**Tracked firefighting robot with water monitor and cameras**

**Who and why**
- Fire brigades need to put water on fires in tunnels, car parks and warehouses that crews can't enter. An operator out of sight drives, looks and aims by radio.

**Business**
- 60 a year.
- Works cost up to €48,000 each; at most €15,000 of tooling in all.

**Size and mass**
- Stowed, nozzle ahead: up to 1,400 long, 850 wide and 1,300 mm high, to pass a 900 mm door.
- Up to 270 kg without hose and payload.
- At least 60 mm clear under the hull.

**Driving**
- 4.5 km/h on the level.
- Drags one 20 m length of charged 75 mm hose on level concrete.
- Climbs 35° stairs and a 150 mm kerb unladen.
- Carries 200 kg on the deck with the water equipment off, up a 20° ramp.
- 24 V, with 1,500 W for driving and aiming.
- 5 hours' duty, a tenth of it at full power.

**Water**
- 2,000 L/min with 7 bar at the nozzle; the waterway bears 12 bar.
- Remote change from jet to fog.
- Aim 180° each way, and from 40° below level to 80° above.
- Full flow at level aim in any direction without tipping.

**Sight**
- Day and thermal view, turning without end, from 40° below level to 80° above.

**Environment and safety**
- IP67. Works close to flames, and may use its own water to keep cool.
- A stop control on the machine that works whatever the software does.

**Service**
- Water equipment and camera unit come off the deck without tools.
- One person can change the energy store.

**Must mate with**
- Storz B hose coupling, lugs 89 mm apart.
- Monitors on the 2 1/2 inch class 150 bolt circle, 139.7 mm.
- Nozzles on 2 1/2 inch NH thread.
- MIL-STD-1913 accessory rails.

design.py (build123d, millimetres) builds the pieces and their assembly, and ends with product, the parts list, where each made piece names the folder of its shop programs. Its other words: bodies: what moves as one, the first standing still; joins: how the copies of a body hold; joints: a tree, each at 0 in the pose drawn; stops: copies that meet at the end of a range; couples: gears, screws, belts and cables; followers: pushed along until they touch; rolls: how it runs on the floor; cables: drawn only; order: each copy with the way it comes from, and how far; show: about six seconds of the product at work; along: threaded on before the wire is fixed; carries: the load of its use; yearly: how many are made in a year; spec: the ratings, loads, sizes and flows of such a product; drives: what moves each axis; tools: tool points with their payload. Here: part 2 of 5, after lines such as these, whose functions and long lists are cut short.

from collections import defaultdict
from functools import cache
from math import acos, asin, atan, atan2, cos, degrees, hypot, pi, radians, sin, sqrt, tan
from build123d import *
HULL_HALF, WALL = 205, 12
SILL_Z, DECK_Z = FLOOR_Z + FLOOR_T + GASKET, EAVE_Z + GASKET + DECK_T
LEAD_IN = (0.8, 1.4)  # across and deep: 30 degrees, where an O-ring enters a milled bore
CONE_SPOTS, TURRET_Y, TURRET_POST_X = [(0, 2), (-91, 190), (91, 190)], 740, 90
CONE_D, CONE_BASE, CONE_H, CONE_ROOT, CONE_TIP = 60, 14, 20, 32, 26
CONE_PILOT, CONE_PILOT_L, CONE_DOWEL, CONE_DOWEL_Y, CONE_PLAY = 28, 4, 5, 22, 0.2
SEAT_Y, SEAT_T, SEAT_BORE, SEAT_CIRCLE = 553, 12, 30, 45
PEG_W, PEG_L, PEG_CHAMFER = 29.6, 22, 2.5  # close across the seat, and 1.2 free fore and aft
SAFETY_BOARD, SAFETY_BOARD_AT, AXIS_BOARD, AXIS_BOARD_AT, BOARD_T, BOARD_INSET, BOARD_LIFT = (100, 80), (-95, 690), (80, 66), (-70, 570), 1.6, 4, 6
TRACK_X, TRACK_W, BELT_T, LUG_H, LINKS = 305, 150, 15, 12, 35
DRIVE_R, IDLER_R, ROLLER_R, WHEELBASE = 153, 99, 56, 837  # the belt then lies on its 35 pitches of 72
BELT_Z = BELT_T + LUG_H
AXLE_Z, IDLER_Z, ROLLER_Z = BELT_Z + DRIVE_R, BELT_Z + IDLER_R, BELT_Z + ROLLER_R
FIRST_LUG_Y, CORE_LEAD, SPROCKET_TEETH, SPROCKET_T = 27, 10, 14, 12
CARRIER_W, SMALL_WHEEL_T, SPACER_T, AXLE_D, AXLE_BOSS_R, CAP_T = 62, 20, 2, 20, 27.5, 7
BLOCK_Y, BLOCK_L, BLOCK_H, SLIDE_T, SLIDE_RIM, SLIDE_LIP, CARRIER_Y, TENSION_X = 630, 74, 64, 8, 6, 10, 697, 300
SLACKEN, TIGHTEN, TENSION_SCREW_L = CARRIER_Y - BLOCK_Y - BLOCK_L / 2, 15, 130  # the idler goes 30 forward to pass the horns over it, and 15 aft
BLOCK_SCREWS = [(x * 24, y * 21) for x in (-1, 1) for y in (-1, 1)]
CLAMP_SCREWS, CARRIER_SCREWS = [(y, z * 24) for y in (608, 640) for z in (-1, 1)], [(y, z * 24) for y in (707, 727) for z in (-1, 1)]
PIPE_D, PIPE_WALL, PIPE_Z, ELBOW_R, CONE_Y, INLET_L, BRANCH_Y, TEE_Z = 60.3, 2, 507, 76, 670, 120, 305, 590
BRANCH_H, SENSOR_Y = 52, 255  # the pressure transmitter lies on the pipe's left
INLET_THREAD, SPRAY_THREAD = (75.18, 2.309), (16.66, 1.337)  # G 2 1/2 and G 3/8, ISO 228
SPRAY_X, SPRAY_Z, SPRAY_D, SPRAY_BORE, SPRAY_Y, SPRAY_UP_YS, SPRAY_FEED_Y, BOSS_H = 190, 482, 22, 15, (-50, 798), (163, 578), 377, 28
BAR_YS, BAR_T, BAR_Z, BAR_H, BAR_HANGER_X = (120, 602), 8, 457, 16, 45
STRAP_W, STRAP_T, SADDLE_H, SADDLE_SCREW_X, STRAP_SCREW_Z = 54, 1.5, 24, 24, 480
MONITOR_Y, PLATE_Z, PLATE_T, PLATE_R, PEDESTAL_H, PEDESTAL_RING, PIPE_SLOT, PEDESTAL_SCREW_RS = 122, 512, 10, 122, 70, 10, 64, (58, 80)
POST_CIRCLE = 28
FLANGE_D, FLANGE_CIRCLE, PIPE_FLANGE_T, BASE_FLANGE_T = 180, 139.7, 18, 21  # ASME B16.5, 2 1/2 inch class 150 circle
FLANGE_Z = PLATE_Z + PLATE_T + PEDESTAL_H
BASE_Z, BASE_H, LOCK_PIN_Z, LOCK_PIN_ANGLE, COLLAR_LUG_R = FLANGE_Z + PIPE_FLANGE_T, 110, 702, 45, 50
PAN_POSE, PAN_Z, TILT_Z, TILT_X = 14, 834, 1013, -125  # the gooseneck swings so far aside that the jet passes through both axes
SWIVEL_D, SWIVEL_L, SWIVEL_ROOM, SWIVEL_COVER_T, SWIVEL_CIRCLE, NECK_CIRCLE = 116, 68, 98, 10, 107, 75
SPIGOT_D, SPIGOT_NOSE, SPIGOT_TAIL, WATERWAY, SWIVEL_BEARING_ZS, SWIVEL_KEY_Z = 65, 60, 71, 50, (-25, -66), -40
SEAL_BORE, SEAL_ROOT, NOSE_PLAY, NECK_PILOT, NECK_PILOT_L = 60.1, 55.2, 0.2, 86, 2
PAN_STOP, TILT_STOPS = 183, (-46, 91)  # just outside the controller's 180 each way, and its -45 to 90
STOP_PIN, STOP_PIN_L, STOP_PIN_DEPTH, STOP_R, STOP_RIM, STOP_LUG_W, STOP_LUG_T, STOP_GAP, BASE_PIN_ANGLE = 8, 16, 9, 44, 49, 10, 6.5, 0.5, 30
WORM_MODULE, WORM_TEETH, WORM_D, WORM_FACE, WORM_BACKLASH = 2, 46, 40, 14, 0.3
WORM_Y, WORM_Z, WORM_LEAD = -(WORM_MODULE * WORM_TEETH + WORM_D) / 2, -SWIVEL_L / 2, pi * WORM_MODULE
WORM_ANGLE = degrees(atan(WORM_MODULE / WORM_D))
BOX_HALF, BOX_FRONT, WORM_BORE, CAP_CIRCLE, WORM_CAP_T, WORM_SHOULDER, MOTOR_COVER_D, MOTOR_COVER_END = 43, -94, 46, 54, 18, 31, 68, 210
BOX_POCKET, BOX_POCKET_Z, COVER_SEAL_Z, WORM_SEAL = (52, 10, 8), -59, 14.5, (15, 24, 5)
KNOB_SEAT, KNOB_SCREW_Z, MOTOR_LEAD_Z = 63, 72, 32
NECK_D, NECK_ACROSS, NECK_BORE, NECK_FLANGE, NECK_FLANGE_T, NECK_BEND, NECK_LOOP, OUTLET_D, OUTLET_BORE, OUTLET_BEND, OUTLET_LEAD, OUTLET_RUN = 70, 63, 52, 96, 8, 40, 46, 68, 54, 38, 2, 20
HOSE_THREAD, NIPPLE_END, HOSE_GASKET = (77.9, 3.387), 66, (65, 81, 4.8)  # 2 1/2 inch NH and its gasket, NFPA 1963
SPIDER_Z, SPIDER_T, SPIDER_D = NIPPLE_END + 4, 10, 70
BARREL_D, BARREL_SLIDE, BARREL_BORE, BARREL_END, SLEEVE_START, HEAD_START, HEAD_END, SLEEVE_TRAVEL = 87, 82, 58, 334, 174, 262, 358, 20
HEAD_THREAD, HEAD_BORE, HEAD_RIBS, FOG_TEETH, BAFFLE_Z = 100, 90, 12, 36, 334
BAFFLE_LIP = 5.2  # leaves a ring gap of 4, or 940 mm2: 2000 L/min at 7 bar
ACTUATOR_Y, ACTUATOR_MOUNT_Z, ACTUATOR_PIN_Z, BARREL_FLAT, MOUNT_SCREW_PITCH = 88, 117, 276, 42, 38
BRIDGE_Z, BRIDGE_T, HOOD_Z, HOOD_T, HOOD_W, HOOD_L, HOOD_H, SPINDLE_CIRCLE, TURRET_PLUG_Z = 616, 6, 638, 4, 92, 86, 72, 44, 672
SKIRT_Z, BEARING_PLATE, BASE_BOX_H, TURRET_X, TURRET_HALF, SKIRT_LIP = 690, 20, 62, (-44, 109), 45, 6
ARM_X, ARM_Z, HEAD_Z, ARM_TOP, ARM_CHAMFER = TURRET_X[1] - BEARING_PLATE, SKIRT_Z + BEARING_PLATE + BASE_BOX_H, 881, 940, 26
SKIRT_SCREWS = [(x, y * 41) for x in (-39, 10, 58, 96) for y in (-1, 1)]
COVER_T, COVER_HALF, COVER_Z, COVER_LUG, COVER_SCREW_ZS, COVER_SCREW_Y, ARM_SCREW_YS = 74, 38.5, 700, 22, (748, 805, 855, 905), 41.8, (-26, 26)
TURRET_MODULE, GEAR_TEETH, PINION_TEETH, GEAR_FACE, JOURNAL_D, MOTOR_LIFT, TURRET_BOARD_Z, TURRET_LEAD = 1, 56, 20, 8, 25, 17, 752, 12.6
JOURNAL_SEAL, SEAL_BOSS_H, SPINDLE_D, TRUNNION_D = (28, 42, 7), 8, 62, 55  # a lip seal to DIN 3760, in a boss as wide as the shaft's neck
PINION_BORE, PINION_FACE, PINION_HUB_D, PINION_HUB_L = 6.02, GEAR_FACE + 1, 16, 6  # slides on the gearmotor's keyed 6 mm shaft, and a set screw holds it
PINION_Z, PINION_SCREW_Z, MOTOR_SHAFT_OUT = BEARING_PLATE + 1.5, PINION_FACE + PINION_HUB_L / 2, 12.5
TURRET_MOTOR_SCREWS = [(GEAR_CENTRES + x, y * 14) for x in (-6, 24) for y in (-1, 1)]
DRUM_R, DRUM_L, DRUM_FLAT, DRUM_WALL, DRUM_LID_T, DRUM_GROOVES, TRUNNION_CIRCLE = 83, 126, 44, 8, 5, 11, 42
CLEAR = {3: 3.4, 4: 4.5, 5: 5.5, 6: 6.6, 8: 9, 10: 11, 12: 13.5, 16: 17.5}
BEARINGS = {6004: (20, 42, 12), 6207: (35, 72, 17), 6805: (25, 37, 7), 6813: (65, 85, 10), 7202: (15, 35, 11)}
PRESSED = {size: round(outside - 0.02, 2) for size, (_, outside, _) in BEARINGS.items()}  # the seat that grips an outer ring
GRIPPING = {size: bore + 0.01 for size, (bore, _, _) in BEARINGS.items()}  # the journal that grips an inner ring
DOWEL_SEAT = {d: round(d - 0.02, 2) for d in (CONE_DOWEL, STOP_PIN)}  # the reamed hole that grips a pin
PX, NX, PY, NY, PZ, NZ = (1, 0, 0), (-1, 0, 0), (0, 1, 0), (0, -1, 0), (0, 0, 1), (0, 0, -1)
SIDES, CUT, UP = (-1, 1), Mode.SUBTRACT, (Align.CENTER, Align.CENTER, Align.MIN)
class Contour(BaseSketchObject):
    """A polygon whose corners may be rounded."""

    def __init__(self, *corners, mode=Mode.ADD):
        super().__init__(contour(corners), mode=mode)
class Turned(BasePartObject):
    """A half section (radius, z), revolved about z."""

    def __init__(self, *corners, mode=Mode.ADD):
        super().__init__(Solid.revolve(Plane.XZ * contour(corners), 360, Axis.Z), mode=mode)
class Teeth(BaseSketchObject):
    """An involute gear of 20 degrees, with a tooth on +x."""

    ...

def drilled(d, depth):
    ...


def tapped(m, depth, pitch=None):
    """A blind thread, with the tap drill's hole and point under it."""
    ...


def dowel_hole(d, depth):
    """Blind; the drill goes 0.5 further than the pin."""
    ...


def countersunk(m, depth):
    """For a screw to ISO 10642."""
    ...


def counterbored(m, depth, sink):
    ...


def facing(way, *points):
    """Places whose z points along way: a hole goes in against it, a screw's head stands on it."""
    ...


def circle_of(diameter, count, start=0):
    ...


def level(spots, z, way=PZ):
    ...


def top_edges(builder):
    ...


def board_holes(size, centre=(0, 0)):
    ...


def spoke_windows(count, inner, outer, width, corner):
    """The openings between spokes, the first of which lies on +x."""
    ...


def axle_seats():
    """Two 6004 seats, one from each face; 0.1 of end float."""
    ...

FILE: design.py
def make_tension_block():
    """x runs aft, z out from the flank."""
    reach = TRACK_X + CARRIER_W / 2 - SLIDE_T - HULL_HALF
    with BuildPart() as block:
        with BuildSketch(Plane.YZ):
            Rectangle(BLOCK_H, reach, align=(Align.CENTER, Align.MIN))
        extrude(amount=BLOCK_L / 2, both=True)
        with Locations(level(BLOCK_SCREWS, 0, NZ)):
            tapped(10, 20)
        with Locations(level([(y - BLOCK_Y, z) for y, z in CLAMP_SCREWS], reach)):
            tapped(8, 15)
        with Locations(facing(PX, (BLOCK_L / 2, 0, TENSION_X - HULL_HALF))):
            drilled(16, BLOCK_L)
            drilled(CLEAR[16], BLOCK_L - 32)
    return block.part


def make_tension_plate():
    """x runs aft from the block's middle. Its two lips hook over block and carrier, and take the idler's load off the screws."""
    first, last = CLAMP_SCREWS[0][0] - BLOCK_Y - TIGHTEN, CLAMP_SCREWS[-1][0] - BLOCK_Y + SLACKEN
    front, back = first - 12, CARRIER_Y - BLOCK_Y + 52
    with BuildPart() as plate:
        with BuildSketch(Plane.XY.offset(SLIDE_T)):
            with Locations(((front + back) / 2, 0)):
                RectangleRounded(back - front, BLOCK_H + 2 * SLIDE_RIM, 4)
            with Locations([((first + last) / 2, s * CLAMP_SCREWS[1][1]) for s in SIDES]):
                SlotCenterToCenter(last - first, CLEAR[8], mode=CUT)
        extrude(amount=-SLIDE_T - SLIDE_LIP)
        Box(4 * BLOCK_L, BLOCK_H + 0.2, SLIDE_LIP, align=(Align.CENTER, Align.CENTER, Align.MAX), mode=CUT)
        with BuildSketch(Plane.XY.offset(SLIDE_T)):
            with Locations((8, 0)):
                RectangleRounded(84, 22, 5)
        extrude(amount=-4, mode=CUT)
        with Locations(level([(y - BLOCK_Y, z) for y, z in CARRIER_SCREWS], SLIDE_T)):
            drilled(CLEAR[8], SLIDE_T)
    return plate.part


def make_idler_carrier():
    """The origin is the idler's axis; x runs aft."""
    front, half, r = CARRIER_Y - WHEELBASE, BLOCK_H / 2, AXLE_BOSS_R
    with BuildPart() as carrier:
        with BuildSketch():
            Contour((front, -half, 2), (front + 54, -half, 20), (front + 76, -r, 20), (r, -r, r), (r, r, r), (front + 76, r, 20), (front + 54, half, 20), (front, half, 2))
        extrude(amount=CARRIER_W / 2, both=True)
        with Locations((front, 0, CARRIER_W / 2)):
            Box(106, BLOCK_H, 2 * SLIDE_T, mode=CUT)
        axle_seats()
        with Locations(level([(y - WHEELBASE, z) for y, z in CARRIER_SCREWS], CARRIER_W / 2 - SLIDE_T)):
            tapped(8, 15)
    return carrier.part


BELT_SLOPE = asin((DRIVE_R - IDLER_R) / hypot(WHEELBASE, DRIVE_R - IDLER_R)) + atan2(DRIVE_R - IDLER_R, WHEELBASE)
BELT_RUNS = (WHEELBASE, (IDLER_R + BELT_T / 2) * (pi - BELT_SLOPE), WHEELBASE, (DRIVE_R + BELT_T / 2) * (pi + BELT_SLOPE))
LINK = sum(BELT_RUNS) / LINKS
SPROCKET_POSE = -90 + degrees((FIRST_LUG_Y - CORE_LEAD - LINK / 2) / (DRIVE_R + BELT_T / 2))


def belt_place(way):
    """On the belt's inner face, so far along from under the drive axle: x along the belt, z out of it."""
    way %= sum(BELT_RUNS)
    bottom, rear, top, _ = BELT_RUNS
    if way < bottom:
        centre, r, angle, slide = (0, AXLE_Z), DRIVE_R, 0, way
    elif way < bottom + rear + top:
        turn = min(way - bottom, rear)
        centre, r, angle, slide = (WHEELBASE, IDLER_Z), IDLER_R, turn / (IDLER_R + BELT_T / 2), way - bottom - turn
    else:
        centre, r, angle, slide = (0, AXLE_Z), DRIVE_R, pi - BELT_SLOPE + (way - bottom - rear - top) / (DRIVE_R + BELT_T / 2), 0
    along, out = Vector(0, cos(angle), sin(angle)), Vector(0, sin(angle), -cos(angle))
    return Location(Plane(Vector(0, *centre) + out * r + along * slide, along, out))


def make_track():
    """Rubber track 150 x 72 x 35: hooked lugs outside, two rows of guide horns inside, drive slots between its cores."""
    with BuildPart() as link:
        for s in SIDES:
            with BuildSketch(Plane.XY.offset(BELT_T - 6)):
                Contour((-16, s * 74.9), (16, s * 74.9), (16, s * 39), (32, s * 39), (32, s * 11), (-16, s * 11))
            with BuildSketch(Plane.XY.offset(BELT_Z)):
                Contour((-8, s * 74), (8, s * 74), (8, s * 34), (25, s * 34), (25, s * 15), (-8, s * 15))
            loft(ruled=True)
            with BuildSketch(Plane.XY.offset(1)):
                with Locations((-CORE_LEAD, s * 25.5)):
                    Rectangle(22, 11)
            with BuildSketch(Plane.XY.offset(-20)):
                with Locations((-CORE_LEAD, s * 25)):
                    Rectangle(11, 8)
            loft(ruled=True)
    spots = [belt_place(FIRST_LUG_Y + k * LINK) for k in range(LINKS)]
    with BuildPart() as track:
        with BuildSketch(Plane.YZ):
            for more, mode in ((BELT_T, Mode.ADD), (0, CUT)):
                up = Vector(sin(BELT_SLOPE), cos(BELT_SLOPE))
                front, rear = Vector(0, AXLE_Z), Vector(WHEELBASE, IDLER_Z)
                with BuildLine():
                    low = Line(front - (0, DRIVE_R + more), rear - (0, IDLER_R + more))
                    high = Line(rear + up * (IDLER_R + more), front + up * (DRIVE_R + more))
                    ThreePointArc(low @ 1, rear + (IDLER_R + more, 0), high @ 0)
                    ThreePointArc(high @ 1, front - (DRIVE_R + more, 0), low @ 0)
                make_face(mode=mode)
        extrude(amount=TRACK_W / 2, both=True)
        with Locations([belt_place(FIRST_LUG_Y - CORE_LEAD + (k + 0.5) * LINK) * Pos(0, 0, 6) for k in range(LINKS)]):
            Box(46, 20, 24, mode=CUT)
        add([solid.moved(spot) for spot in spots for solid in link.solids()], clean=False)
    return track.part


# ---------------------------------------------------------------- Pipework and the monitor's stand

PLATE_POSTS = [(x, y - MONITOR_Y) for x, y in CONE_SPOTS]
PEDESTAL_SCREWS = [spot for r in PEDESTAL_SCREW_RS for spot in circle_of(2 * r, 4, 45)]
POST_SCREWS = [(x + u, y + v) for x, y in PLATE_POSTS for u, v in circle_of(POST_CIRCLE, 4, 45)]
BAR_SCREWS = [(s * BAR_HANGER_X, BAR_YS[0] - MONITOR_Y) for s in SIDES]
POST_Z = DECK_Z + CONE_BASE


def cone_socket():
    """The corners of a post's half section round the cone, from the bottom of the socket to its mouth."""
    return [(CONE_TIP / 2 + CONE_PLAY, CONE_H + 1), (CONE_TIP / 2 + CONE_PLAY, CONE_H - 1), (CONE_ROOT / 2 + CONE_PLAY, 0)]


def make_monitor_post():
    height = PLATE_Z - POST_Z
    with BuildPart() as post:
        Turned((0, height), (0, CONE_H + 1), *cone_socket(), (27, 0), (27, 5), (20, 5), (20, height - 0.5), (19.5, height))
        with Locations(level(circle_of(POST_CIRCLE, 4, 45), height)):
            tapped(6, 17)
    return post.part


def make_lock_nut():
    """Its lip draws the post's flange down on the cone; z = 0 is the cone's shoulder."""
    r = CONE_D / 2
    with BuildPart() as nut:
        Turned((r, -12), (39.5, -12), (39.5, 10), (20.5, 10), (20.5, 5), (r + 0.3, 5), (r + 0.3, 0.85), (r, 0.85))
        with Locations(level(circle_of(94, 6), 10)):
            drilled(25, 22)
    return nut.part


def make_monitor_plate():
    with BuildPart() as plate:
        with BuildSketch() as outline:
            Circle(PLATE_R)
            with Locations(PLATE_POSTS):
                Circle(30)
            fillet([v for v in outline.vertices() if abs(hypot(v.X, v.Y) - PLATE_R) < 0.01 and abs(v.Y) > 1], 20)
            with Locations((0, PLATE_R - 20)):
                SlotOverall(2 * PLATE_R + 10, PIPE_SLOT, rotation=90, mode=CUT)
        extrude(amount=PLATE_T)
        with Locations(level(POST_SCREWS, PLATE_T)):
            countersunk(6, PLATE_T)
        with Locations(level(BAR_SCREWS, PLATE_T)):
            countersunk(4, PLATE_T)
        with Locations(level(PEDESTAL_SCREWS, PLATE_T)):
            drilled(CLEAR[8], PLATE_T)
    return plate.part


def make_pedestal():
    """A ring on four ribs, open aft for the feed pipe."""
    r, under = FLANGE_D / 2, PEDESTAL_H - PEDESTAL_RING
    with BuildPart() as pedestal:
        with BuildSketch():
            with PolarLocations(46, 4, 45):
                Rectangle(r, 16, align=(Align.MIN, Align.CENTER))
            Circle(r, mode=Mode.INTERSECT)
        extrude(amount=under)
        with BuildSketch(Plane.XY.offset(under)):
            Circle(r)
        extrude(amount=PEDESTAL_RING)
        with BuildSketch():
            with Locations((0, r - PIPE_SLOT / 2)):
                SlotOverall(2 * r, PIPE_SLOT, rotation=90)
        extrude(amount=PEDESTAL_H, mode=CUT)
        with Locations(level(circle_of(FLANGE_CIRCLE, 4, 180)[:3], PEDESTAL_H)):
            drilled(CLEAR[12], PEDESTAL_RING)
        with Locations(level(PEDESTAL_SCREWS, 0, NZ)):
            tapped(8, 19)
    return pedestal.part


def make_feed_pipe():
    """z runs aft from the elbow, y up."""
    start = MONITOR_Y + ELBOW_R
    with BuildPart() as pipe:
        with BuildSketch():
            Circle(PIPE_D / 2)
            Circle(PIPE_D / 2 - PIPE_WALL, mode=CUT)
        extrude(amount=CONE_Y - start)
        with Locations(facing(PY, (0, PIPE_D / 2, BRANCH_Y - start)), facing(NX, (-PIPE_D / 2, 0, SENSOR_Y - start))):
            drilled(12.5, 6)
    return pipe.part


def make_inlet_cone():
    r, bore, thread = PIPE_D / 2, PIPE_D / 2 - PIPE_WALL, INLET_THREAD[0] / 2
    with BuildPart() as cone:
        Turned((bore, 0), (r, 0), (r, 16), (39.5, 76), (39.5, INLET_L - 26), (thread - 1.8, INLET_L - 26), (thread - 1.8, INLET_L - 20), (thread, INLET_L - 20),
               (thread, INLET_L - 2), (thread - 2, INLET_L), (32.5, INLET_L), (32.5, 76), (bore, 16))
    return cone.part


def make_pipe_flange():
    neck, r = PIPE_Z + ELBOW_R - FLANGE_Z, FLANGE_D / 2
    with BuildPart() as flange:
        Turned((PIPE_D / 2 - PIPE_WALL, neck), (PIPE_D / 2, neck), (PIPE_D / 2, 0), (r - 0.5, 0), (r, 0.5), (r, PIPE_FLANGE_T - 0.5), (r - 0.5, PIPE_FLANGE_T),
               (34.2, PIPE_FLANGE_T), (34.2, PIPE_FLANGE_T - 2.3), (PIPE_D / 2 - PIPE_WALL, PIPE_FLANGE_T - 2.3))
        with Locations(level(circle_of(FLANGE_CIRCLE, 4), PIPE_FLANGE_T)):
            drilled(CLEAR[12], PIPE_FLANGE_T)
    return flange.part


def coped_boss(pipe_d, height):
    """A G 3/8 boss that sits on a pipe along y; z = 0 is the pipe's axis."""
    foot = sqrt((pipe_d / 2) ** 2 - (SPRAY_D / 2 - 1) ** 2) - 0.5
    with BuildPart() as boss:
        Turned((6.25, foot), (SPRAY_D / 2 - 1, foot), (SPRAY_D / 2 - 1, height), (6.25, height))
        with Locations((0, 0, height)):
            Turned((0, 0), (SPRAY_THREAD[0] / 2, 0), (SPRAY_THREAD[0] / 2, -11), (7.75, -11), (7.75, -13.5), (0, -13.5 - 7.75 / tan(radians(59))), mode=CUT)
        Cylinder(pipe_d / 2, 2 * SPRAY_D, rotation=(90, 0, 0), mode=CUT)
    return boss.part


def make_branch_boss():
    return coped_boss(PIPE_D, BRANCH_H)


def make_spray_boss():
    return coped_boss(SPRAY_D, BOSS_H)


def make_spray_rail():
    """z runs aft, y up."""
    start, end = SPRAY_Y
    with BuildPart() as rail:
        with BuildSketch():
            Circle(SPRAY_D / 2)
            Circle(SPRAY_BORE / 2, mode=CUT)
        extrude(amount=end - start)
        with Locations(facing(NZ, (0, 0, 0)), facing(PZ, (0, 0, end - start))):
            drilled(SPRAY_THREAD[0], 12)
        with Locations(facing(PY, *[(0, SPRAY_D / 2, y - start) for y in SPRAY_UP_YS]), [p for s in SIDES for p in facing((s, 0, 0), (s * SPRAY_D / 2, 0, SPRAY_FEED_Y - start))]):
            drilled(9, SPRAY_D / 2)
    return rail.part


def cross_bar(*middle):
    """A bar with an eye for each spray rail, and the corners of its middle; x across, y up."""
    top = BAR_Z + BAR_H
    with BuildPart() as bar:
        with BuildSketch():
            Contour((-SPRAY_X, BAR_Z, 6), (SPRAY_X, BAR_Z, 6), (SPRAY_X, top), (-SPRAY_X, top))
            for corners in middle:
                Contour(*corners)
            with Locations([(s * SPRAY_X, SPRAY_Z) for s in SIDES]):
                Circle(18)
                Circle(SPRAY_D / 2 + 0.15, mode=CUT)
        extrude(amount=BAR_T / 2, both=True)
        with Locations(facing(PY, *[(s * SPRAY_X, SPRAY_Z + 18, 0) for s in SIDES])):
            drilled(4, 10)
    return bar.part


def make_front_cross_bar():
    x = BAR_HANGER_X
    with BuildPart() as bar:
        add(cross_bar([(-x - 8, BAR_Z), (x + 8, BAR_Z), (x + 8, PLATE_Z), (x - 8, PLATE_Z), (x - 8, 490, 6), (8 - x, 490, 6), (8 - x, PLATE_Z), (-x - 8, PLATE_Z)]))
        with Locations(facing(PY, *[(s * x, PLATE_Z, 0) for s in SIDES])):
            tapped(4, 12)
    return bar.part


def make_rear_cross_bar():
    with BuildPart() as bar:
        add(cross_bar(*[[(s * 50, BAR_Z), (s * 50, DECK_Z, 2), (s * 70, DECK_Z, 2), (s * 70, BAR_Z)] for s in SIDES]))
        with Locations(facing(NY, *[(s * SADDLE_SCREW_X, BAR_Z, 0) for s in SIDES])):
            drilled(CLEAR[4], BAR_H)
    return bar.part


def make_pipe_saddle():
    """The origin is on the pipe's axis, which is z; y is up. Its foot reaches forward to the pipe seat."""
    base, sole, peg = BAR_Z + BAR_H - PIPE_Z, DECK_Z + SEAT_T + 1 - PIPE_Z, SEAT_Y - BAR_YS[1]
    with BuildPart() as saddle:
        with BuildSketch():
            with Locations((0, base)):
                Rectangle(PIPE_D, SADDLE_H, align=(Align.CENTER, Align.MIN))
            Circle(PIPE_D / 2, mode=CUT)
        extrude(amount=STRAP_W / 2, both=True)
        with BuildSketch(Plane((0, sole, 0), PX, PY)):
            half = [(PIPE_D / 2, BAR_T / 2 + 0.5), (PIPE_D / 2, STRAP_W / 2), (12, 16 - peg, 14)]
            Contour(*half, *[(-x, *rest) for x, *rest in half[::-1]])
        extrude(amount=-sole - PIPE_D / 2 - 1)
        with BuildSketch(Plane((0, sole, peg), PX, NY)):
            SlotOverall(PEG_W, PEG_L)
        extrude(amount=SEAT_T + 0.5)
        chamfer(saddle.faces().sort_by(Axis.Y)[0].edges(), PEG_CHAMFER)
        with Locations(facing(NY, *[(s * SADDLE_SCREW_X, base, 0) for s in SIDES])):
            tapped(4, 10.5)
        with Locations([p for s in SIDES for p in facing((s, 0, 0), *[(s * PIPE_D / 2, STRAP_SCREW_Z - PIPE_Z, z) for z in (-16, 16)])]):
            tapped(4, 8)
    return saddle.part


def make_pipe_strap():
    r, t, end = PIPE_D / 2, STRAP_T, BAR_Z + BAR_H - PIPE_Z + 1
    with BuildPart() as strap:
        with BuildSketch():
            Contour((r, end), (r + t, end), (r + t, r + t, r + t), (-r - t, r + t, r + t), (-r - t, end), (-r, end), (-r, r, r), (r, r, r))
        extrude(amount=STRAP_W / 2, both=True)
        with Locations(facing(PX, *[(r + t, STRAP_SCREW_Z - PIPE_Z, z) for z in (-16, 16)])):
            drilled(CLEAR[4], 2 * (r + t))
    return strap.part


# ---------------------------------------------------------------- Monitor

GREASE_POINT = facing(NX, (-SWIVEL_D / 2, 0, -29))[0]
LOCK_PIN = Rot(0, 0, LOCK_PIN_ANGLE) * facing(NY, (0, -48, LOCK_PIN_Z - BASE_Z))[0]
BASE_PIN, SWIVEL_FACE = circle_of(2 * STOP_R, 1, BASE_PIN_ANGLE)[0], -SWIVEL_L - SWIVEL_COVER_T
LUG_ANGLE = degrees(asin((STOP_LUG_W + STOP_PIN) / 2 / STOP_R))  # between a lug and the pin that touches it
STOP_FLOAT = PAN_STOP - 180 + LUG_ANGLE


def make_monitor_base():
    """The pan spigot screws into its M68 x 2 thread, and the pull pin keeps it from turning."""
    r, t = FLANGE_D / 2, BASE_FLANGE_T
    with BuildPart() as base:
        Turned((WATERWAY / 2, 0), (r - 0.5, 0), (r, 0.5), (r, t - 1), (r - 1, t), (46, t), (42, t + 4), (42, t + 12), (43, t + 13), (43, t + 24), (41, t + 24), (41, t + 30), (COLLAR_LUG_R, t + 30),
               (COLLAR_LUG_R, BASE_H), (SPIGOT_TAIL / 2 + 0.55, BASE_H), (SPIGOT_TAIL / 2 + 0.05, BASE_H - 0.5), (SPIGOT_TAIL / 2 + 0.05, 74), (34, 74), (34, 54.15), (34.3, 54.15), (34.3, 50),
               (SEAL_BORE / 2 + 0.8, 50), (SEAL_BORE / 2, 48), (SEAL_BORE / 2, 34), (WATERWAY / 2, 34))
        with BuildSketch(mode=Mode.PRIVATE) as collar:
            Circle(45)
            with PolarLocations(COLLAR_LUG_R - 2, 3, 30):
                Rectangle(12, 10)  # spanner lugs
            with PolarLocations(43, 1, LOCK_PIN_ANGLE - 90):
                Rectangle(10, 20)  # the pull pin's boss
            offset(amount=7.5)
            offset(amount=-7.5)
        with BuildSketch(Plane.XY.offset(t + 30)):
            Circle(r)
            add(collar.sketch_local, mode=CUT)
        extrude(amount=BASE_H, mode=CUT)
        with Locations(level(circle_of(FLANGE_CIRCLE, 8), t)):
            drilled(CLEAR[12], t)
        with Locations(LOCK_PIN):
            drilled(12, 14)
        with Locations((*BASE_PIN, BASE_H)):
            dowel_hole(DOWEL_SEAT[STOP_PIN], STOP_PIN_DEPTH)
    return base.part


def make_stop_sleeve():
    """The pan swivel's pin meets its upper lug, and turns it on until a lower lug meets the base's pin: a hard stop that leaves a full turn"""
    bore, r, height = SPIGOT_TAIL / 2 + 0.3, STOP_R - STOP_PIN / 2 - 0.5, PAN_Z + SWIVEL_FACE - STOP_GAP - BASE_Z - BASE_H
    with BuildPart() as sleeve:
        Cylinder(r, height, align=UP)
        for z, angles in ((0, [BASE_PIN_ANGLE + s * (STOP_FLOAT + LUG_ANGLE) for s in SIDES]), (height - STOP_LUG_T, [90])):
            with BuildSketch(Plane.XY.offset(z)) as lugs:
                for angle in angles:
                    Rectangle(STOP_RIM + 1, STOP_LUG_W, rotation=angle, align=(Align.MIN, Align.CENTER))
                Circle(STOP_RIM, mode=Mode.INTERSECT)
                Circle(r)
                fillet([v for v in lugs.vertices() if abs(hypot(v.X, v.Y) - r) < 0.01 and 1 < abs(v.Y) + (v.X < 0)], 3.3)
            extrude(amount=STOP_LUG_T)
        Turned((0, 0), (bore + 0.5, 0), (bore, 0.5), (bore, height - 1), (bore + 1, height), (0, height), mode=CUT)
    return sleeve.part


def make_swivel_housing():
    """Its pilot stands on z = 0 and seats in the gooseneck; the worm's box is alike at both ends, so the motor goes on either."""
    deep, seat = SWIVEL_BEARING_ZS[0] + BEARINGS[6813][2], PRESSED[6813] / 2
    pilot, top, (width, height, depth) = NECK_PILOT / 2 - 0.02, NECK_PILOT_L, BOX_POCKET
    with BuildPart() as housing:
        with BuildSketch(Plane.XY.offset(-SWIVEL_L)):
            Circle(SWIVEL_D / 2)
            Contour((-BOX_HALF, 0), (-BOX_HALF, BOX_FRONT, 4), (BOX_HALF, BOX_FRONT, 4), (BOX_HALF, 0))
            with Locations([(s * (BOX_HALF + 10), WORM_Y) for s in SIDES]):
                Rectangle(20, MOTOR_COVER_D + 2, mode=CUT)
        extrude(amount=SWIVEL_L - 0.3)
        Turned((0, -1), (pilot, -1), (pilot, top - 0.5), (pilot - 0.5, top), (0, top))
        Turned((0, top), (31, top), (31, deep + 8.5), (39.5, deep + 8.5), (39.5, deep), (seat, deep), (seat, SWIVEL_BEARING_ZS[0] + 0.6), (seat + 0.6, SWIVEL_BEARING_ZS[0]),
               (SWIVEL_ROOM / 2, SWIVEL_BEARING_ZS[0]), (SWIVEL_ROOM / 2, -SWIVEL_L), (0, -SWIVEL_L), mode=CUT)
        with BuildSketch(Plane((0, BOX_FRONT, BOX_POCKET_Z), PX, NY)):
            RectangleRounded(width, height, 3.5)
        extrude(amount=-depth, mode=CUT)
        with Locations(facing(PX, (SWIVEL_D / 2, 0, -4))):
            drilled(3.2, SWIVEL_D / 2 - 30)  # weep hole behind the water seal
        with Locations(facing(PX, (BOX_HALF, WORM_Y, WORM_Z))):
            drilled(WORM_BORE, 2 * BOX_HALF)
        with Locations([p for s in SIDES for p in facing((s, 0, 0), *[(s * BOX_HALF, WORM_Y + y, WORM_Z + z) for y, z in circle_of(CAP_CIRCLE, 4, 45)])]):
            tapped(4, 9.5)
        with Locations(GREASE_POINT):
            drilled(6, 10)
        with Locations(level(circle_of(NECK_CIRCLE, 6, 30), deep, NZ)):
            counterbored(5, top - deep, 9.5)
        with Locations(level(circle_of(SWIVEL_CIRCLE, 4, 45), -SWIVEL_L, NZ)):
            tapped(4, 10)
    return housing.part


def make_swivel_cover():
    face, r, seat, outer = SWIVEL_FACE, SWIVEL_ROOM / 2 - 0.02, PRESSED[6813] / 2, SWIVEL_BEARING_ZS[1] - 0.1
    with BuildPart() as cover:
        Turned((SPIGOT_TAIL / 2 + 0.5, face), (SWIVEL_D / 2 - 0.6, face), (SWIVEL_D / 2, face + 0.6), (SWIVEL_D / 2, -SWIVEL_L), (r, -SWIVEL_L), (r, outer + 9.5), (r - 0.5, outer + 10),
               (seat + 0.5, outer + 10), (seat, outer + 9.5), (seat, outer), (39.5, outer), (39.5, outer - 2), (SPIGOT_TAIL / 2 + 0.5, outer - 2))
        with Locations(level(circle_of(SWIVEL_CIRCLE, 4, 45), face, NZ)):
            drilled(CLEAR[4], SWIVEL_COVER_T)
        with Locations(facing(NZ, (0, -STOP_R, face))):
            dowel_hole(DOWEL_SEAT[STOP_PIN], STOP_PIN_DEPTH)
    return cover.part


def spigot(*tail):
    """The part of a spigot that lies in the swivel, and the corners of its tail."""
    r, nose, root, clip = SPIGOT_D / 2, SEAL_BORE / 2 - NOSE_PLAY, SEAL_ROOT / 2, SWIVEL_BEARING_ZS[0] + BEARINGS[6813][2]
    with BuildPart() as tube:
        Turned((WATERWAY / 2, 12), (nose - 1, 12), (nose, 10.5), (nose, 8.2), (root, 8.2), (root, 4), (nose, 4), (nose, clip + 8), (r - 0.5, clip + 8), (r, clip + 7.5), (r, clip + 2.7), (r - 1.5, clip + 2.7), (r - 1.5, clip + 0.05),
               (r, clip + 0.05), (r, SWIVEL_BEARING_ZS[1]), (SPIGOT_TAIL / 2, SWIVEL_BEARING_ZS[1]), *tail)
        with BuildSketch(Plane.YZ.offset(r - 3)):
            with Locations((0, SWIVEL_KEY_Z)):
                SlotOverall(25, 8, rotation=90)  # DIN 6885 low key 8 x 5
        extrude(amount=4, mode=CUT)
    return tube.part


def make_pan_spigot():
    """It is screwed home, and backed off until the pull pin drops in: the slot is longer than the pin by more than a pitch, wherever the threads start."""
    base, r, nose = BASE_Z - PAN_Z, SPIGOT_TAIL / 2, SPIGOT_NOSE / 2
    with BuildPart() as tube:
        add(spigot((r, base + 80), (32.5, base + 80), (32.5, base + 75.85), (34, base + 75.85), (34, base + 57.5), (32.5, base + 56), (nose, base + 56), (nose, base + 44.2), (SEAL_ROOT / 2, base + 44.2), (SEAL_ROOT / 2, base + 40),
                   (nose, base + 40), (nose, base + 35.5), (nose - 1, base + 34), (WATERWAY / 2, base + 34)))
        with BuildSketch(Plane(Rot(0, 0, LOCK_PIN_ANGLE - PAN_POSE) * Plane((r, 0, LOCK_PIN_Z - PAN_Z - 1), PZ, PX).location)):
            SlotCenterToCenter(3, 8.1)
        extrude(amount=-6, mode=CUT)
    return tube.part


def make_tilt_spigot():
    """The swivel cover's pin runs in the gap of its collar, whose ends stop the tilt."""
    end, collar, floor = TILT_X + OUTLET_BEND + OUTLET_LEAD, SWIVEL_FACE - STOP_GAP, STOP_R - STOP_PIN / 2 - 0.5
    pin = degrees(asin(STOP_PIN / 2 / STOP_R))
    first, last = -TILT_STOPS[1] - pin, pin - TILT_STOPS[0]
    with BuildPart() as tube:
        add(spigot((SPIGOT_TAIL / 2, collar), (STOP_RIM, collar), (STOP_RIM, end), (WATERWAY / 2, end)))
        with BuildSketch(Plane.XY.offset(end)) as gap:
            Contour((0, 0), *[circle_of(4 * STOP_RIM, 1, angle)[0] for angle in (first, (first + last) / 2, last)])
            Circle(floor, mode=CUT)
            fillet([v for v in gap.vertices() if hypot(v.X, v.Y) < STOP_R and abs(v.Y) > 1], 3.3)
        extrude(amount=collar - end, mode=CUT)
    return tube.part


def make_worm_wheel():
    """z = 0 is the worm's level."""
    bore, twist = SPIGOT_D / 2 + 0.025, degrees(WORM_FACE * tan(radians(WORM_ANGLE)) / (WORM_MODULE * WORM_TEETH / 2))
    top, bottom = SWIVEL_BEARING_ZS[0] - WORM_Z, SWIVEL_BEARING_ZS[1] + BEARINGS[6813][2] - WORM_Z
    with BuildSketch(Plane.XY.offset(-WORM_FACE / 2).rotated((0, 0, -twist / 2))) as teeth:
        Teeth(WORM_MODULE, WORM_TEETH, WORM_BACKLASH)
    with BuildPart() as wheel:
        add(Solid.extrude_linear_with_rotation(teeth.sketch.face(), (0, 0, -WORM_FACE / 2), (0, 0, WORM_FACE), twist))
        Turned((0, bottom), (35.6, bottom), (35.6, bottom + 1), (39, bottom + 1), (39, top - 1), (35.6, top - 1), (35.6, top), (0, top))
        Turned((0, bottom), (bore + 0.5, bottom), (bore, bottom + 0.5), (bore, top - 0.5), (bore + 0.5, top), (0, top), mode=CUT)
        with Locations((0, 0, top)):
            Box(SPIGOT_D / 2 + 2.2, 8, top - bottom, align=(Align.MIN, Align.CENTER, Align.MAX), mode=CUT)
    return wheel.part


def make_worm():
    """Single start, right-handed; the motor's tang enters the slot at -z, the hand wheel sits at +z."""
    tip, root, flank = WORM_D / 2 + WORM_MODULE, WORM_D / 2 - 1.25 * WORM_MODULE, tan(radians(20))
    half_gap = lambda r: WORM_LEAD / 4 + (r - WORM_D / 2) * flank
    with BuildPart() as groove:
        with BuildLine():
            Helix(WORM_LEAD, WORM_LEAD, WORM_D / 2)
        with BuildSketch(Plane.XZ):
            Contour((root, -half_gap(root)), (tip + 0.5, -half_gap(tip + 0.5)), (tip + 0.5, half_gap(tip + 0.5)), (root, half_gap(root)))
        sweep(is_frenet=True)
    end, s, seat, width = BOX_HALF + WORM_CAP_T - 1, WORM_SHOULDER, GRIPPING[7202] / 2, BEARINGS[7202][2]
    with BuildPart() as worm:
        Turned((0, -end), (7, -end), (7.5, 0.5 - end), (7.5, -s - width - 1), (seat, -s - width), (seat, -s), (10, -s), (10, -17), (root - 0.5, -17), (tip, -14), (tip, 14), (root - 0.5, 17), (10, 17), (10, s),
               (seat, s), (seat, s + width), (7.5, s + width + 1), (7.5, KNOB_SEAT - 1), (7.1, KNOB_SEAT), (6, KNOB_SEAT), (6, KNOB_SEAT + 23.5), (5.5, KNOB_SEAT + 24), (0, KNOB_SEAT + 24))
        for k in range(-3, 3):
            add(groove.part.moved(Pos(0, 0, k * WORM_LEAD)), mode=CUT, clean=False)
        with Locations((0, 0, -end)):
            Box(5, 20, 20, mode=CUT)
        with Locations((7, 0, KNOB_SCREW_Z)):
            Box(4, 20, 12, mode=CUT)
    return worm.part


def make_worm_cap():
    """z = 0 is the box's end; the motor cover slips over its step and O-ring; at the hand wheel it holds a lip seal."""
    r, step, seat, inner = WORM_BORE / 2 - 0.02, MOTOR_COVER_D / 2 - 2.55, PRESSED[7202] / 2, WORM_SHOULDER - BOX_HALF
    floor, groove, lip, lip_z = inner + BEARINGS[7202][2] + 0.05, step - 1.15, WORM_SEAL[1] / 2, WORM_CAP_T - WORM_SEAL[2]
    with BuildPart() as cap:
        Turned((seat + 0.5, inner), (r - 0.5, inner), (r, inner + 0.5), (r, 0), (MOTOR_COVER_D / 2, 0), (MOTOR_COVER_D / 2, 4), (step, 4),
               (step, COVER_SEAL_Z - 1), (groove, COVER_SEAL_Z - 1), (groove, COVER_SEAL_Z + 1), (step, COVER_SEAL_Z + 1), (step, WORM_CAP_T - 0.5), (step - 0.5, WORM_CAP_T),
               (lip + 0.5, WORM_CAP_T), (lip, WORM_CAP_T - 0.5), (lip, lip_z), (7.8, lip_z), (7.8, floor + 2), (14.8, floor + 2), (14.8, floor), (seat, floor), (seat, inner + 0.5))
        with Locations(level(circle_of(CAP_CIRCLE, 4, 45), WORM_CAP_T)):
            drilled(CLEAR[4], WORM_CAP_T)
        with Locations([p for s in SIDES for p in facing((0, s, 0), (0, s * step, 8.5))]):
            tapped(3, 7)
    return cap.part

def make_motor_cover():
    r, start, end = MOTOR_COVER_D / 2, 4, MOTOR_COVER_END - BOX_HALF
    with BuildPart() as cover:
        seams = [corner for z in (19, 50) for corner in ((r, z), (r - 0.5, z), (r - 0.5, z + 2), (r, z + 2))]
        Turned((r - 1.9, start), (r, start), *seams, (r, end, 31), (0, end), (0, end - 9), (r - 14, end - 9), (r - 2.5, end - 26), (r - 2.5, start + 1.5))
        with Locations(facing(PY, (0, r, 8.5))):
            drilled(CLEAR[3], 2 * r)
        with Locations(facing(PY, (0, r, MOTOR_LEAD_Z))):
            drilled(14, 6)
    return cover.part


NECK_ENDS = [Plane((0, 0, 0), PX, NZ), Plane((TILT_X, 0, TILT_Z - PAN_Z), PZ, PX)]  # z points out of the flange
OUTLET_ENDS = [Plane((-OUTLET_BEND - OUTLET_LEAD, 0, 0), PY, NX), Plane((0, -OUTLET_BEND - OUTLET_RUN, 0), PX, NY)]


def neck_path():
    """In the xz plane: the pan swivel hangs under z = 0, the tilt swivel stands on the upper end."""
    t, rise = NECK_FLANGE_T, TILT_Z - PAN_Z
    low, high = Vector(-NECK_BEND, t), Vector(TILT_X - t, rise - NECK_LOOP)
    turn = degrees(atan2((high - low).Y, (high - low).X) + asin((NECK_BEND + NECK_LOOP) / (high - low).length)) - 90
    with BuildLine(Plane.XZ) as path:
        lead = Line((0, 0), (0, t))
        bend = JernArc(lead @ 1, lead % 1, NECK_BEND, turn)
        run = Line(bend @ 1, bend @ 1 + (bend % 1) * sqrt((high - low).length ** 2 - (NECK_BEND + NECK_LOOP) ** 2))
        loop = JernArc(run @ 1, run % 1, NECK_LOOP, -90 - turn)
        Line(loop @ 1, (TILT_X, rise))
    return path.line


def outlet_path():
    """In the xy plane: in along +x, out along -y; the origin is where the two axes cross."""
    with BuildLine() as path:
        lead = Line(OUTLET_ENDS[0].origin, (-OUTLET_BEND, 0, 0))
        bend = JernArc(lead @ 1, lead % 1, OUTLET_BEND, -90)
        Line(bend @ 1, OUTLET_ENDS[1].origin)
    return path.line


def swept_round(path, start, d):
    with BuildPart() as rod:
        with BuildSketch(start):
            Circle(d / 2)
        sweep(path=path)
    return rod.part


def neck_outside():
    t, path = NECK_FLANGE_T, neck_path()
    with BuildPart() as neck:
        with BuildSketch(NECK_ENDS[0]):
            Ellipse(NECK_D / 2, NECK_ACROSS / 2)
        sweep(path=path)
        with Locations([end.location * Rot(180, 0, 0) for end in NECK_ENDS]):
            Turned((0, 0), (NECK_FLANGE / 2, 0), (NECK_FLANGE / 2, t + 3, 5), (NECK_D / 2 - 9, t + 19), (0, t + 19))
        fillet(neck.edges().filter_by(GeomType.BSPLINE), 4)
        add(swept_round(path, NECK_ENDS[0].shift_origin((1 - NECK_D / 2, 0, 0)), 8))  # the bead along the parting
    return neck.part


def make_gooseneck():
    with BuildPart() as neck:
        add(neck_outside())
        add(swept_round(neck_path(), NECK_ENDS[0], NECK_BORE), mode=CUT)
        with Locations((TILT_X - WORM_Z, NECK_ACROSS / 2 - 1, 70)):
            Box(40, 20, 60, align=(Align.CENTER, Align.MIN, Align.CENTER), mode=CUT)  # a milled flat clears the tilt motor's cover
        with Locations([end.location for end in NECK_ENDS]):
            bore, (across, deep), floor = SEAL_BORE / 2, LEAD_IN, -NECK_PILOT_L
            Turned((0, 0), (NECK_PILOT / 2, 0), (NECK_PILOT / 2, floor), (bore + across, floor), (bore, floor - deep), (bore, -12.5), (0, -12.5), mode=CUT)
            with Locations(level(circle_of(NECK_CIRCLE, 6, 30), floor)):
                tapped(5, 10)
    return neck.part


def outlet_outside():
    with BuildPart() as elbow:
        add(swept_round(outlet_path(), OUTLET_ENDS[0], OUTLET_D))
        with Locations(facing(NY, (1 - OUTLET_D / 2, -OUTLET_BEND - 1, 0))):
            Turned((0, 0), (4, 0, 3.5), (4, OUTLET_RUN - 3, 3.5), (0, OUTLET_RUN - 3))  # the bead along the parting
    return elbow.part


def make_outlet_elbow():
    with BuildPart() as elbow:
        add(outlet_outside())
        add(swept_round(outlet_path(), OUTLET_ENDS[0], OUTLET_BORE), mode=CUT)
    return elbow.part


# The nozzle's pieces: z along the jet from OUTLET_RUN ahead of the tilt axis, y up

def make_outlet_nipple():
    r, bore = HOSE_THREAD[0] / 2, OUTLET_BORE / 2
    with BuildPart() as nipple:
        Turned((bore, OUTLET_BEND), (OUTLET_D / 2, OUTLET_BEND), (OUTLET_D / 2, OUTLET_BEND + 6), (r - 2.5, OUTLET_BEND + 8), (r, OUTLET_BEND + 10.5),
               (r, NIPPLE_END - 5), (r - 2.5, NIPPLE_END - 2.5), (r - 2.5, NIPPLE_END), (bore, NIPPLE_END))  # a blank pilot leads the thread, NFPA 1963
    return nipple.part


def make_nozzle_barrel():
    r, slide, bore, thread, start, seat = BARREL_D / 2, BARREL_SLIDE / 2, BARREL_BORE / 2, HOSE_THREAD[0] / 2, OUTLET_BEND + 4, SPIDER_Z + SPIDER_T
    recess, pocket = HOSE_GASKET[1] / 2 + 0.2, SPIDER_D / 2 + 0.1
    with BuildPart() as barrel:
        Turned((thread + 1, start), (r + 1, start), (r + 1, 88), (r - 1, 88), (r - 1, 90), (r, 90), (r, SLEEVE_START - 1), (slide, SLEEVE_START - 1), (slide, 240), (slide - 2.55, 240), (slide - 2.55, 244.2), (slide, 244.2),
               (slide, BARREL_END - 1.5), (slide - 1, BARREL_END), (38, BARREL_END), (bore, BARREL_END - 10), (bore, seat), (pocket, seat), (pocket, SPIDER_Z),
               (recess, SPIDER_Z), (recess, SPIDER_Z - 6), (thread, SPIDER_Z - 6), (thread, start + 1))
        with BuildSketch(Plane.XY.offset(start)):
            Circle(r + 1)
            with PolarLocations(r + 2, 3, 90):
                RectangleRounded(10, 12, 3)  # spanner lugs
            offset(amount=5.5)
            offset(amount=-5.5)
            Circle(r, mode=CUT)
        extrude(amount=40)
        with Locations((0, BARREL_FLAT + 5, ACTUATOR_MOUNT_Z)):
            Box(40, 10, 50, mode=CUT)
        with Locations(facing(PY, *[(0, BARREL_FLAT, ACTUATOR_MOUNT_Z + s * MOUNT_SCREW_PITCH / 2) for s in SIDES])):
            tapped(4, 8)
    return barrel.part


def make_stem_spider():
    with BuildPart() as spider:
        with BuildSketch():
            Circle(SPIDER_D / 2)
            add(spoke_windows(3, 11, BARREL_BORE / 2, 8, 3), mode=CUT)
            Circle(CLEAR[10] / 2, mode=CUT)
        extrude(amount=SPIDER_T)
    return spider.part


def make_baffle_stem():
    start = SPIDER_Z + SPIDER_T
    with BuildPart() as stem:
        Turned((0, start), (8, start), (8, BAFFLE_Z - 10), (0, BAFFLE_Z - 10))
        with Locations(facing(NZ, (0, 0, start)), facing(PZ, (0, 0, BAFFLE_Z - 10))):
            tapped(10, 19)
    return stem.part


def make_baffle():
    z = BAFFLE_Z
    with BuildPart() as baffle:
        Turned((CLEAR[10] / 2, z - 10), (12, z - 10), (39, z + BAFFLE_LIP), (39, z + 18), (37, z + 20), (16, z + 20), (15, z + 25), (CLEAR[10] / 2, z + 25))
    return baffle.part


def make_pattern_sleeve():
    bore, z, thread = BARREL_SLIDE / 2 + 0.05, SLEEVE_START, HEAD_THREAD / 2
    with BuildPart() as sleeve:
        Turned((bore + 1, z), (45, z), (45, z + 4), (49.5, z + 6), (49.5, z + 30), (52, z + 32), (52, z + 38), (62, z + 62, 25), (62, HEAD_START), (thread - 1.5, HEAD_START), (thread - 1.5, HEAD_START + 4.15), (thread, HEAD_START + 4.15),
               (thread, HEAD_START + 22), (thread - 2, HEAD_START + 24), (bore, HEAD_START + 24), (bore, z + 1.5))
    return sleeve.part


def make_nozzle_head():
    """Drawn back, its teeth break the baffle's sheet of water into fog; pushed out, its bore turns the sheet into a jet."""
    z, end, thread, bore = HEAD_START, HEAD_END, HEAD_THREAD / 2, HEAD_BORE / 2
    with BuildPart() as head:
        Turned((thread + 1, z), (68, z), (74, z + 6), (74, end - 38), (79, end - 38), (79, end - 16), (76, end - 14), (74, end - 2), (72, end), (66, end), (60, end - 14), (bore, end - 24), (bore, z + 28), (thread + 0.3, z + 28), (thread + 0.3, z + 23.85), (thread, z + 23.85), (thread, z + 1))
        with BuildSketch(Plane.XY.offset(z)):
            with PolarLocations(77, HEAD_RIBS, 180 / HEAD_RIBS):
                RectangleRounded(24, 22, 9.5)
        extrude(amount=end - 38 - z, mode=CUT)
        with BuildSketch(Plane.XY.offset(end)):
            with PolarLocations(70, FOG_TEETH):
                Rectangle(30, 6.4)
        extrude(amount=-14, mode=CUT)
        with Locations(facing(PY, (0, 74, ACTUATOR_PIN_Z))):
            tapped(6, 13)
    return head.part


def make_actuator_mount():
    """z = 0 stands on the barrel's flat, y along the jet."""
    with BuildPart() as mount:
        Box(16, 49, 4, align=UP)
        with Locations((4, 0, 0)):
            Box(8, 24, 14, align=UP)
        with Locations([(0, s * MOUNT_SCREW_PITCH / 2, 4) for s in SIDES]):
            drilled(CLEAR[4], 4)
        with Locations(facing(PX, (8, 0, 9))):
            drilled(5, 8)
    return mount.part


# ---------------------------------------------------------------- Turret

def make_turret_post():
    height = BRIDGE_Z - POST_Z
    with BuildPart() as post:
        Turned((9.5, height), (9.5, CONE_H + 1), *cone_socket(), (24.5, 0), (24.5, height - 0.5), (24, height))
    return post.part


def make_turret_bridge():
    with BuildPart() as bridge:
        with BuildSketch():
            SlotCenterToCenter(2 * TURRET_POST_X, 50)
            with Locations([(s * TURRET_POST_X, 0) for s in SIDES]):
                Circle(CLEAR[10] / 2, mode=CUT)
            with Locations(circle_of(SPINDLE_CIRCLE, 4, 45)):
                Circle(CLEAR[5] / 2, mode=CUT)
            Circle(6, mode=CUT)  # M12 x 1.5, for the cable gland
        extrude(amount=BRIDGE_T)
    return bridge.part


def make_hood_packer():
    with BuildPart() as packer:
        with BuildSketch():
            RectangleRounded(64, 50, 6)
            with Locations(circle_of(SPINDLE_CIRCLE, 4, 45)):
                Circle(CLEAR[8] / 2, mode=CUT)
            Circle(TURRET_LEAD / 2, mode=CUT)
        extrude(amount=HOOD_Z - HOOD_T - BRIDGE_Z - BRIDGE_T)
    return packer.part


def make_turret_hood():
    half, t = HOOD_L / 2, HOOD_T
    with BuildPart() as hood:
        with BuildSketch(Plane.YZ):
            Contour((-half, -HOOD_H), (-half, 0, 6 + t), (half, 0, 6 + t), (half, -HOOD_H), (half - t, -HOOD_H), (half - t, -t, 6), (t - half, -t, 6), (t - half, -HOOD_H))
        extrude(amount=HOOD_W / 2, both=True)
        with Locations(circle_of(SPINDLE_CIRCLE, 4, 45)):
            drilled(CLEAR[5], t)
        drilled(TURRET_LEAD, t)
    return hood.part


NECK_END = -SEAL_BOSS_H - 0.5


def journal(*foot):
    """A hollow turret shaft: z = 0 is the bearing plate's near face, and foot the corners of what lies before it."""
    r, seat, clip, land = JOURNAL_D / 2, GRIPPING[6805] / 2, BEARING_PLATE + GEAR_FACE + 2, JOURNAL_SEAL[0] / 2
    with BuildPart() as shaft:
        Turned((6.3, clip + 4), (r - 0.5, clip + 4), (r, clip + 3.5), (r, clip + 1.35), (r - 0.55, clip + 1.35), (r - 0.55, clip + 0.05), (r, clip + 0.05),
               (r, BEARING_PLATE + 1), (seat, BEARING_PLATE), (seat, 0), (land - 0.4, 0), (land, -1), (land, NECK_END), *foot)
        with BuildSketch(Plane.YZ.offset(r - 2.5)):
            with Locations((0, clip - 5)):
                SlotOverall(8, 4, rotation=90)  # DIN 6885 A 4 x 4
        extrude(amount=3, mode=CUT)
    return shaft.part


def make_pan_spindle():
    base = HOOD_Z - SKIRT_Z
    with BuildPart() as spindle:
        add(journal((SPINDLE_D / 2, NECK_END), (SPINDLE_D / 2, base + 26), (33, base + 26), (33, base + 18), (37.5, base + 16), (37.5, base + 11), (32, base + 9), (32, base), (6.3, base)))
        with Locations(level(circle_of(SPINDLE_CIRCLE, 4, 45), base, NZ)):
            tapped(5, 12)
        with Locations(facing(NX, (-SPINDLE_D / 2, 0, TURRET_PLUG_Z - SKIRT_Z))):
            drilled(10, 28)
    return spindle.part


def make_tilt_trunnion():
    base = DRUM_L / 2 + DRUM_LID_T - ARM_X
    with BuildPart() as trunnion:
        add(journal((TRUNNION_D / 2, NECK_END), (TRUNNION_D / 2, base), (6.3, base)))
        with Locations(level(circle_of(TRUNNION_CIRCLE, 4, 45), base, NZ)):
            tapped(4, 8.5)
    return trunnion.part


def make_turret_gear():
    with BuildPart() as gear:
        with BuildSketch(Plane.XY.offset(2)):
            Teeth(TURRET_MODULE, GEAR_TEETH, 0.08)
        extrude(amount=GEAR_FACE)
        Cylinder(14.1, 2, align=UP)  # the keyway runs out through it
        Cylinder(JOURNAL_D / 2 + 0.01, GEAR_FACE + 2, align=UP, mode=CUT)
        Box(JOURNAL_D / 2 + 1.7, 4, GEAR_FACE + 2, align=(Align.MIN, Align.CENTER, Align.MIN), mode=CUT)
    return gear.part


PINION_SCREW = facing(NX, (-PINION_HUB_D / 2, 0, PINION_SCREW_Z))[0]  # opposite the keyway


def make_turret_pinion():
    bore, hub, top = PINION_BORE / 2, PINION_HUB_D / 2, PINION_FACE + PINION_HUB_L
    with BuildPart() as pinion:
        with BuildSketch():
            Teeth(TURRET_MODULE, PINION_TEETH, 0.08)
        extrude(amount=PINION_FACE)
        Turned((0, PINION_FACE), (hub, PINION_FACE), (hub, top - 0.3), (hub - 0.3, top), (0, top))
        Turned((0, 0), (bore, 0), (bore, top - 0.5), (bore + 0.5, top), (0, top), mode=CUT)
        Box(4, 2, top, align=(Align.MIN, Align.CENTER, Align.MIN), mode=CUT)
        with Locations(PINION_SCREW):
            drilled(3, hub)
    return pinion.part


def turret_seats(boss):
    """The lip seal's boss on a bearing plate's near face, two 6805 seats through it, and the gearmotor's threads on its far face."""
    seat, depth, t = PRESSED[6805] / 2, BEARINGS[6805][2] + 0.05, BEARING_PLATE
    lip, mouth, shoulder = JOURNAL_SEAL[1] / 2, -SEAL_BOSS_H, JOURNAL_SEAL[2] - SEAL_BOSS_H
    Turned((0, mouth), (boss / 2, mouth), (boss / 2, 0), (0, 0))
    Turned((0, mouth), (lip + 0.6, mouth), (lip, mouth + 0.6), (lip, shoulder), (seat + 0.6, shoulder), (seat, shoulder + 0.6), (seat, depth), (16.5, depth),
           (16.5, t - depth), (seat, t - depth), (seat, t - 0.6), (seat + 0.6, t), (0, t), mode=CUT)
    with Locations(level(TURRET_MOTOR_SCREWS, t)):
        tapped(3, 9)


def make_turret_skirt():
    (start, end), half = TURRET_X, TURRET_HALF + SKIRT_LIP
    with BuildPart() as skirt:
        with BuildSketch():
            Contour((start - SKIRT_LIP, -half, 6), (end, -half), (end, half), (start - SKIRT_LIP, half, 6))
        extrude(amount=BEARING_PLATE)
        chamfer(top_edges(skirt).filter_by(lambda edge: edge.center().X < end - 1), 4)
        turret_seats(SPINDLE_D)
        with Locations(level(SKIRT_SCREWS, BEARING_PLATE)):
            drilled(CLEAR[3], BEARING_PLATE)
    return skirt.part


def make_turret_base():
    (start, end), half, h, floor = TURRET_X, TURRET_HALF, BASE_BOX_H, SKIRT_Z + BEARING_PLATE
    with BuildPart() as base:
        with BuildSketch():
            Contour((start, -half, 3), (end, -half), (end, half), (start, half, 3))
        extrude(amount=h)
        with BuildSketch():
            with Locations(((start + end) / 2 + 1.5, 0)):
                RectangleRounded(end - start - 11, 2 * half - 16, 9.5)
        extrude(amount=h - 6, mode=CUT)
        with Locations(level(SKIRT_SCREWS, 0, NZ)):
            tapped(3, 12)
        with Locations([(ARM_X + BEARING_PLATE / 2 - 2, y, h) for y in ARM_SCREW_YS]):
            drilled(CLEAR[6], 6)
        with Locations(facing(PX, (end, 0, 44))):
            drilled(15, 8)  # cable way to the cover
        with Locations(facing(PX, *[(end, s * COVER_SCREW_Y, COVER_SCREW_ZS[0] - floor) for s in SIDES])):
            tapped(3, 10)
    return base.part


def arm_outline(bottom, half=TURRET_HALF):
    """The arm and its cover seen along the tilt axis: x runs down from that axis."""
    top, crown = HEAD_Z - ARM_TOP, TURRET_HALF - ARM_CHAMFER
    return [(bottom, -half), (bottom, half), (top + half - crown, half), (top, crown), (top, -crown), (top + half - crown, -half)]


def make_turret_arm():
    with BuildPart() as arm:
        with BuildSketch():
            Contour(*arm_outline(HEAD_Z - ARM_Z))
        extrude(amount=BEARING_PLATE)
        turret_seats(TRUNNION_D)
        with Locations(level([(HEAD_Z - z, s * COVER_SCREW_Y) for z in COVER_SCREW_ZS[1:] for s in SIDES], BEARING_PLATE)):
            tapped(3, 10)
        with Locations(facing(PX, *[(HEAD_Z - ARM_Z, y, BEARING_PLATE / 2 - 2) for y in ARM_SCREW_YS])):
            tapped(6, 16)
    return arm.part


COVER_SCREWS = [(HEAD_Z - z, s * COVER_SCREW_Y) for z in COVER_SCREW_ZS for s in SIDES]
COVER_FLOOR = COVER_T - 14


def make_turret_cover():
    """z = 0 lies on the arm; it houses the tilt drive and the turret's axis board."""
    bottom, top, room = HEAD_Z - COVER_Z, HEAD_Z - ARM_TOP, COVER_HALF - 3.5
    with BuildPart() as cover:
        with BuildSketch():
            Contour(*arm_outline(bottom, COVER_HALF))
        extrude(amount=COVER_T)
        with BuildSketch(Plane.XZ):
            Contour((top, 0), (top, 14), (top + 48, COVER_T, 130), (bottom, COVER_T), (bottom, 0))
        extrude(amount=TURRET_HALF, both=True, mode=Mode.INTERSECT)
        with BuildSketch():
            with Locations(COVER_SCREWS):
                Rectangle(8, 2 * (TURRET_HALF - COVER_SCREW_Y) + 0.4)
        extrude(amount=COVER_LUG)
        for start, depth in ((-35, 22), (4, COVER_FLOOR)):
            with BuildSketch():
                Contour((start, -room, 9.5), (bottom - 5, -room, 9.5), (bottom - 5, room, 9.5), (start, room, 9.5))
            extrude(amount=depth, mode=CUT)
        with Locations(level(COVER_SCREWS, COVER_LUG)):
            drilled(CLEAR[3], COVER_LUG)
        with Locations(level(board_holes(AXIS_BOARD, (HEAD_Z - TURRET_BOARD_Z, 0)), COVER_FLOOR, NZ)):
            tapped(3, 7)
    return cover.part
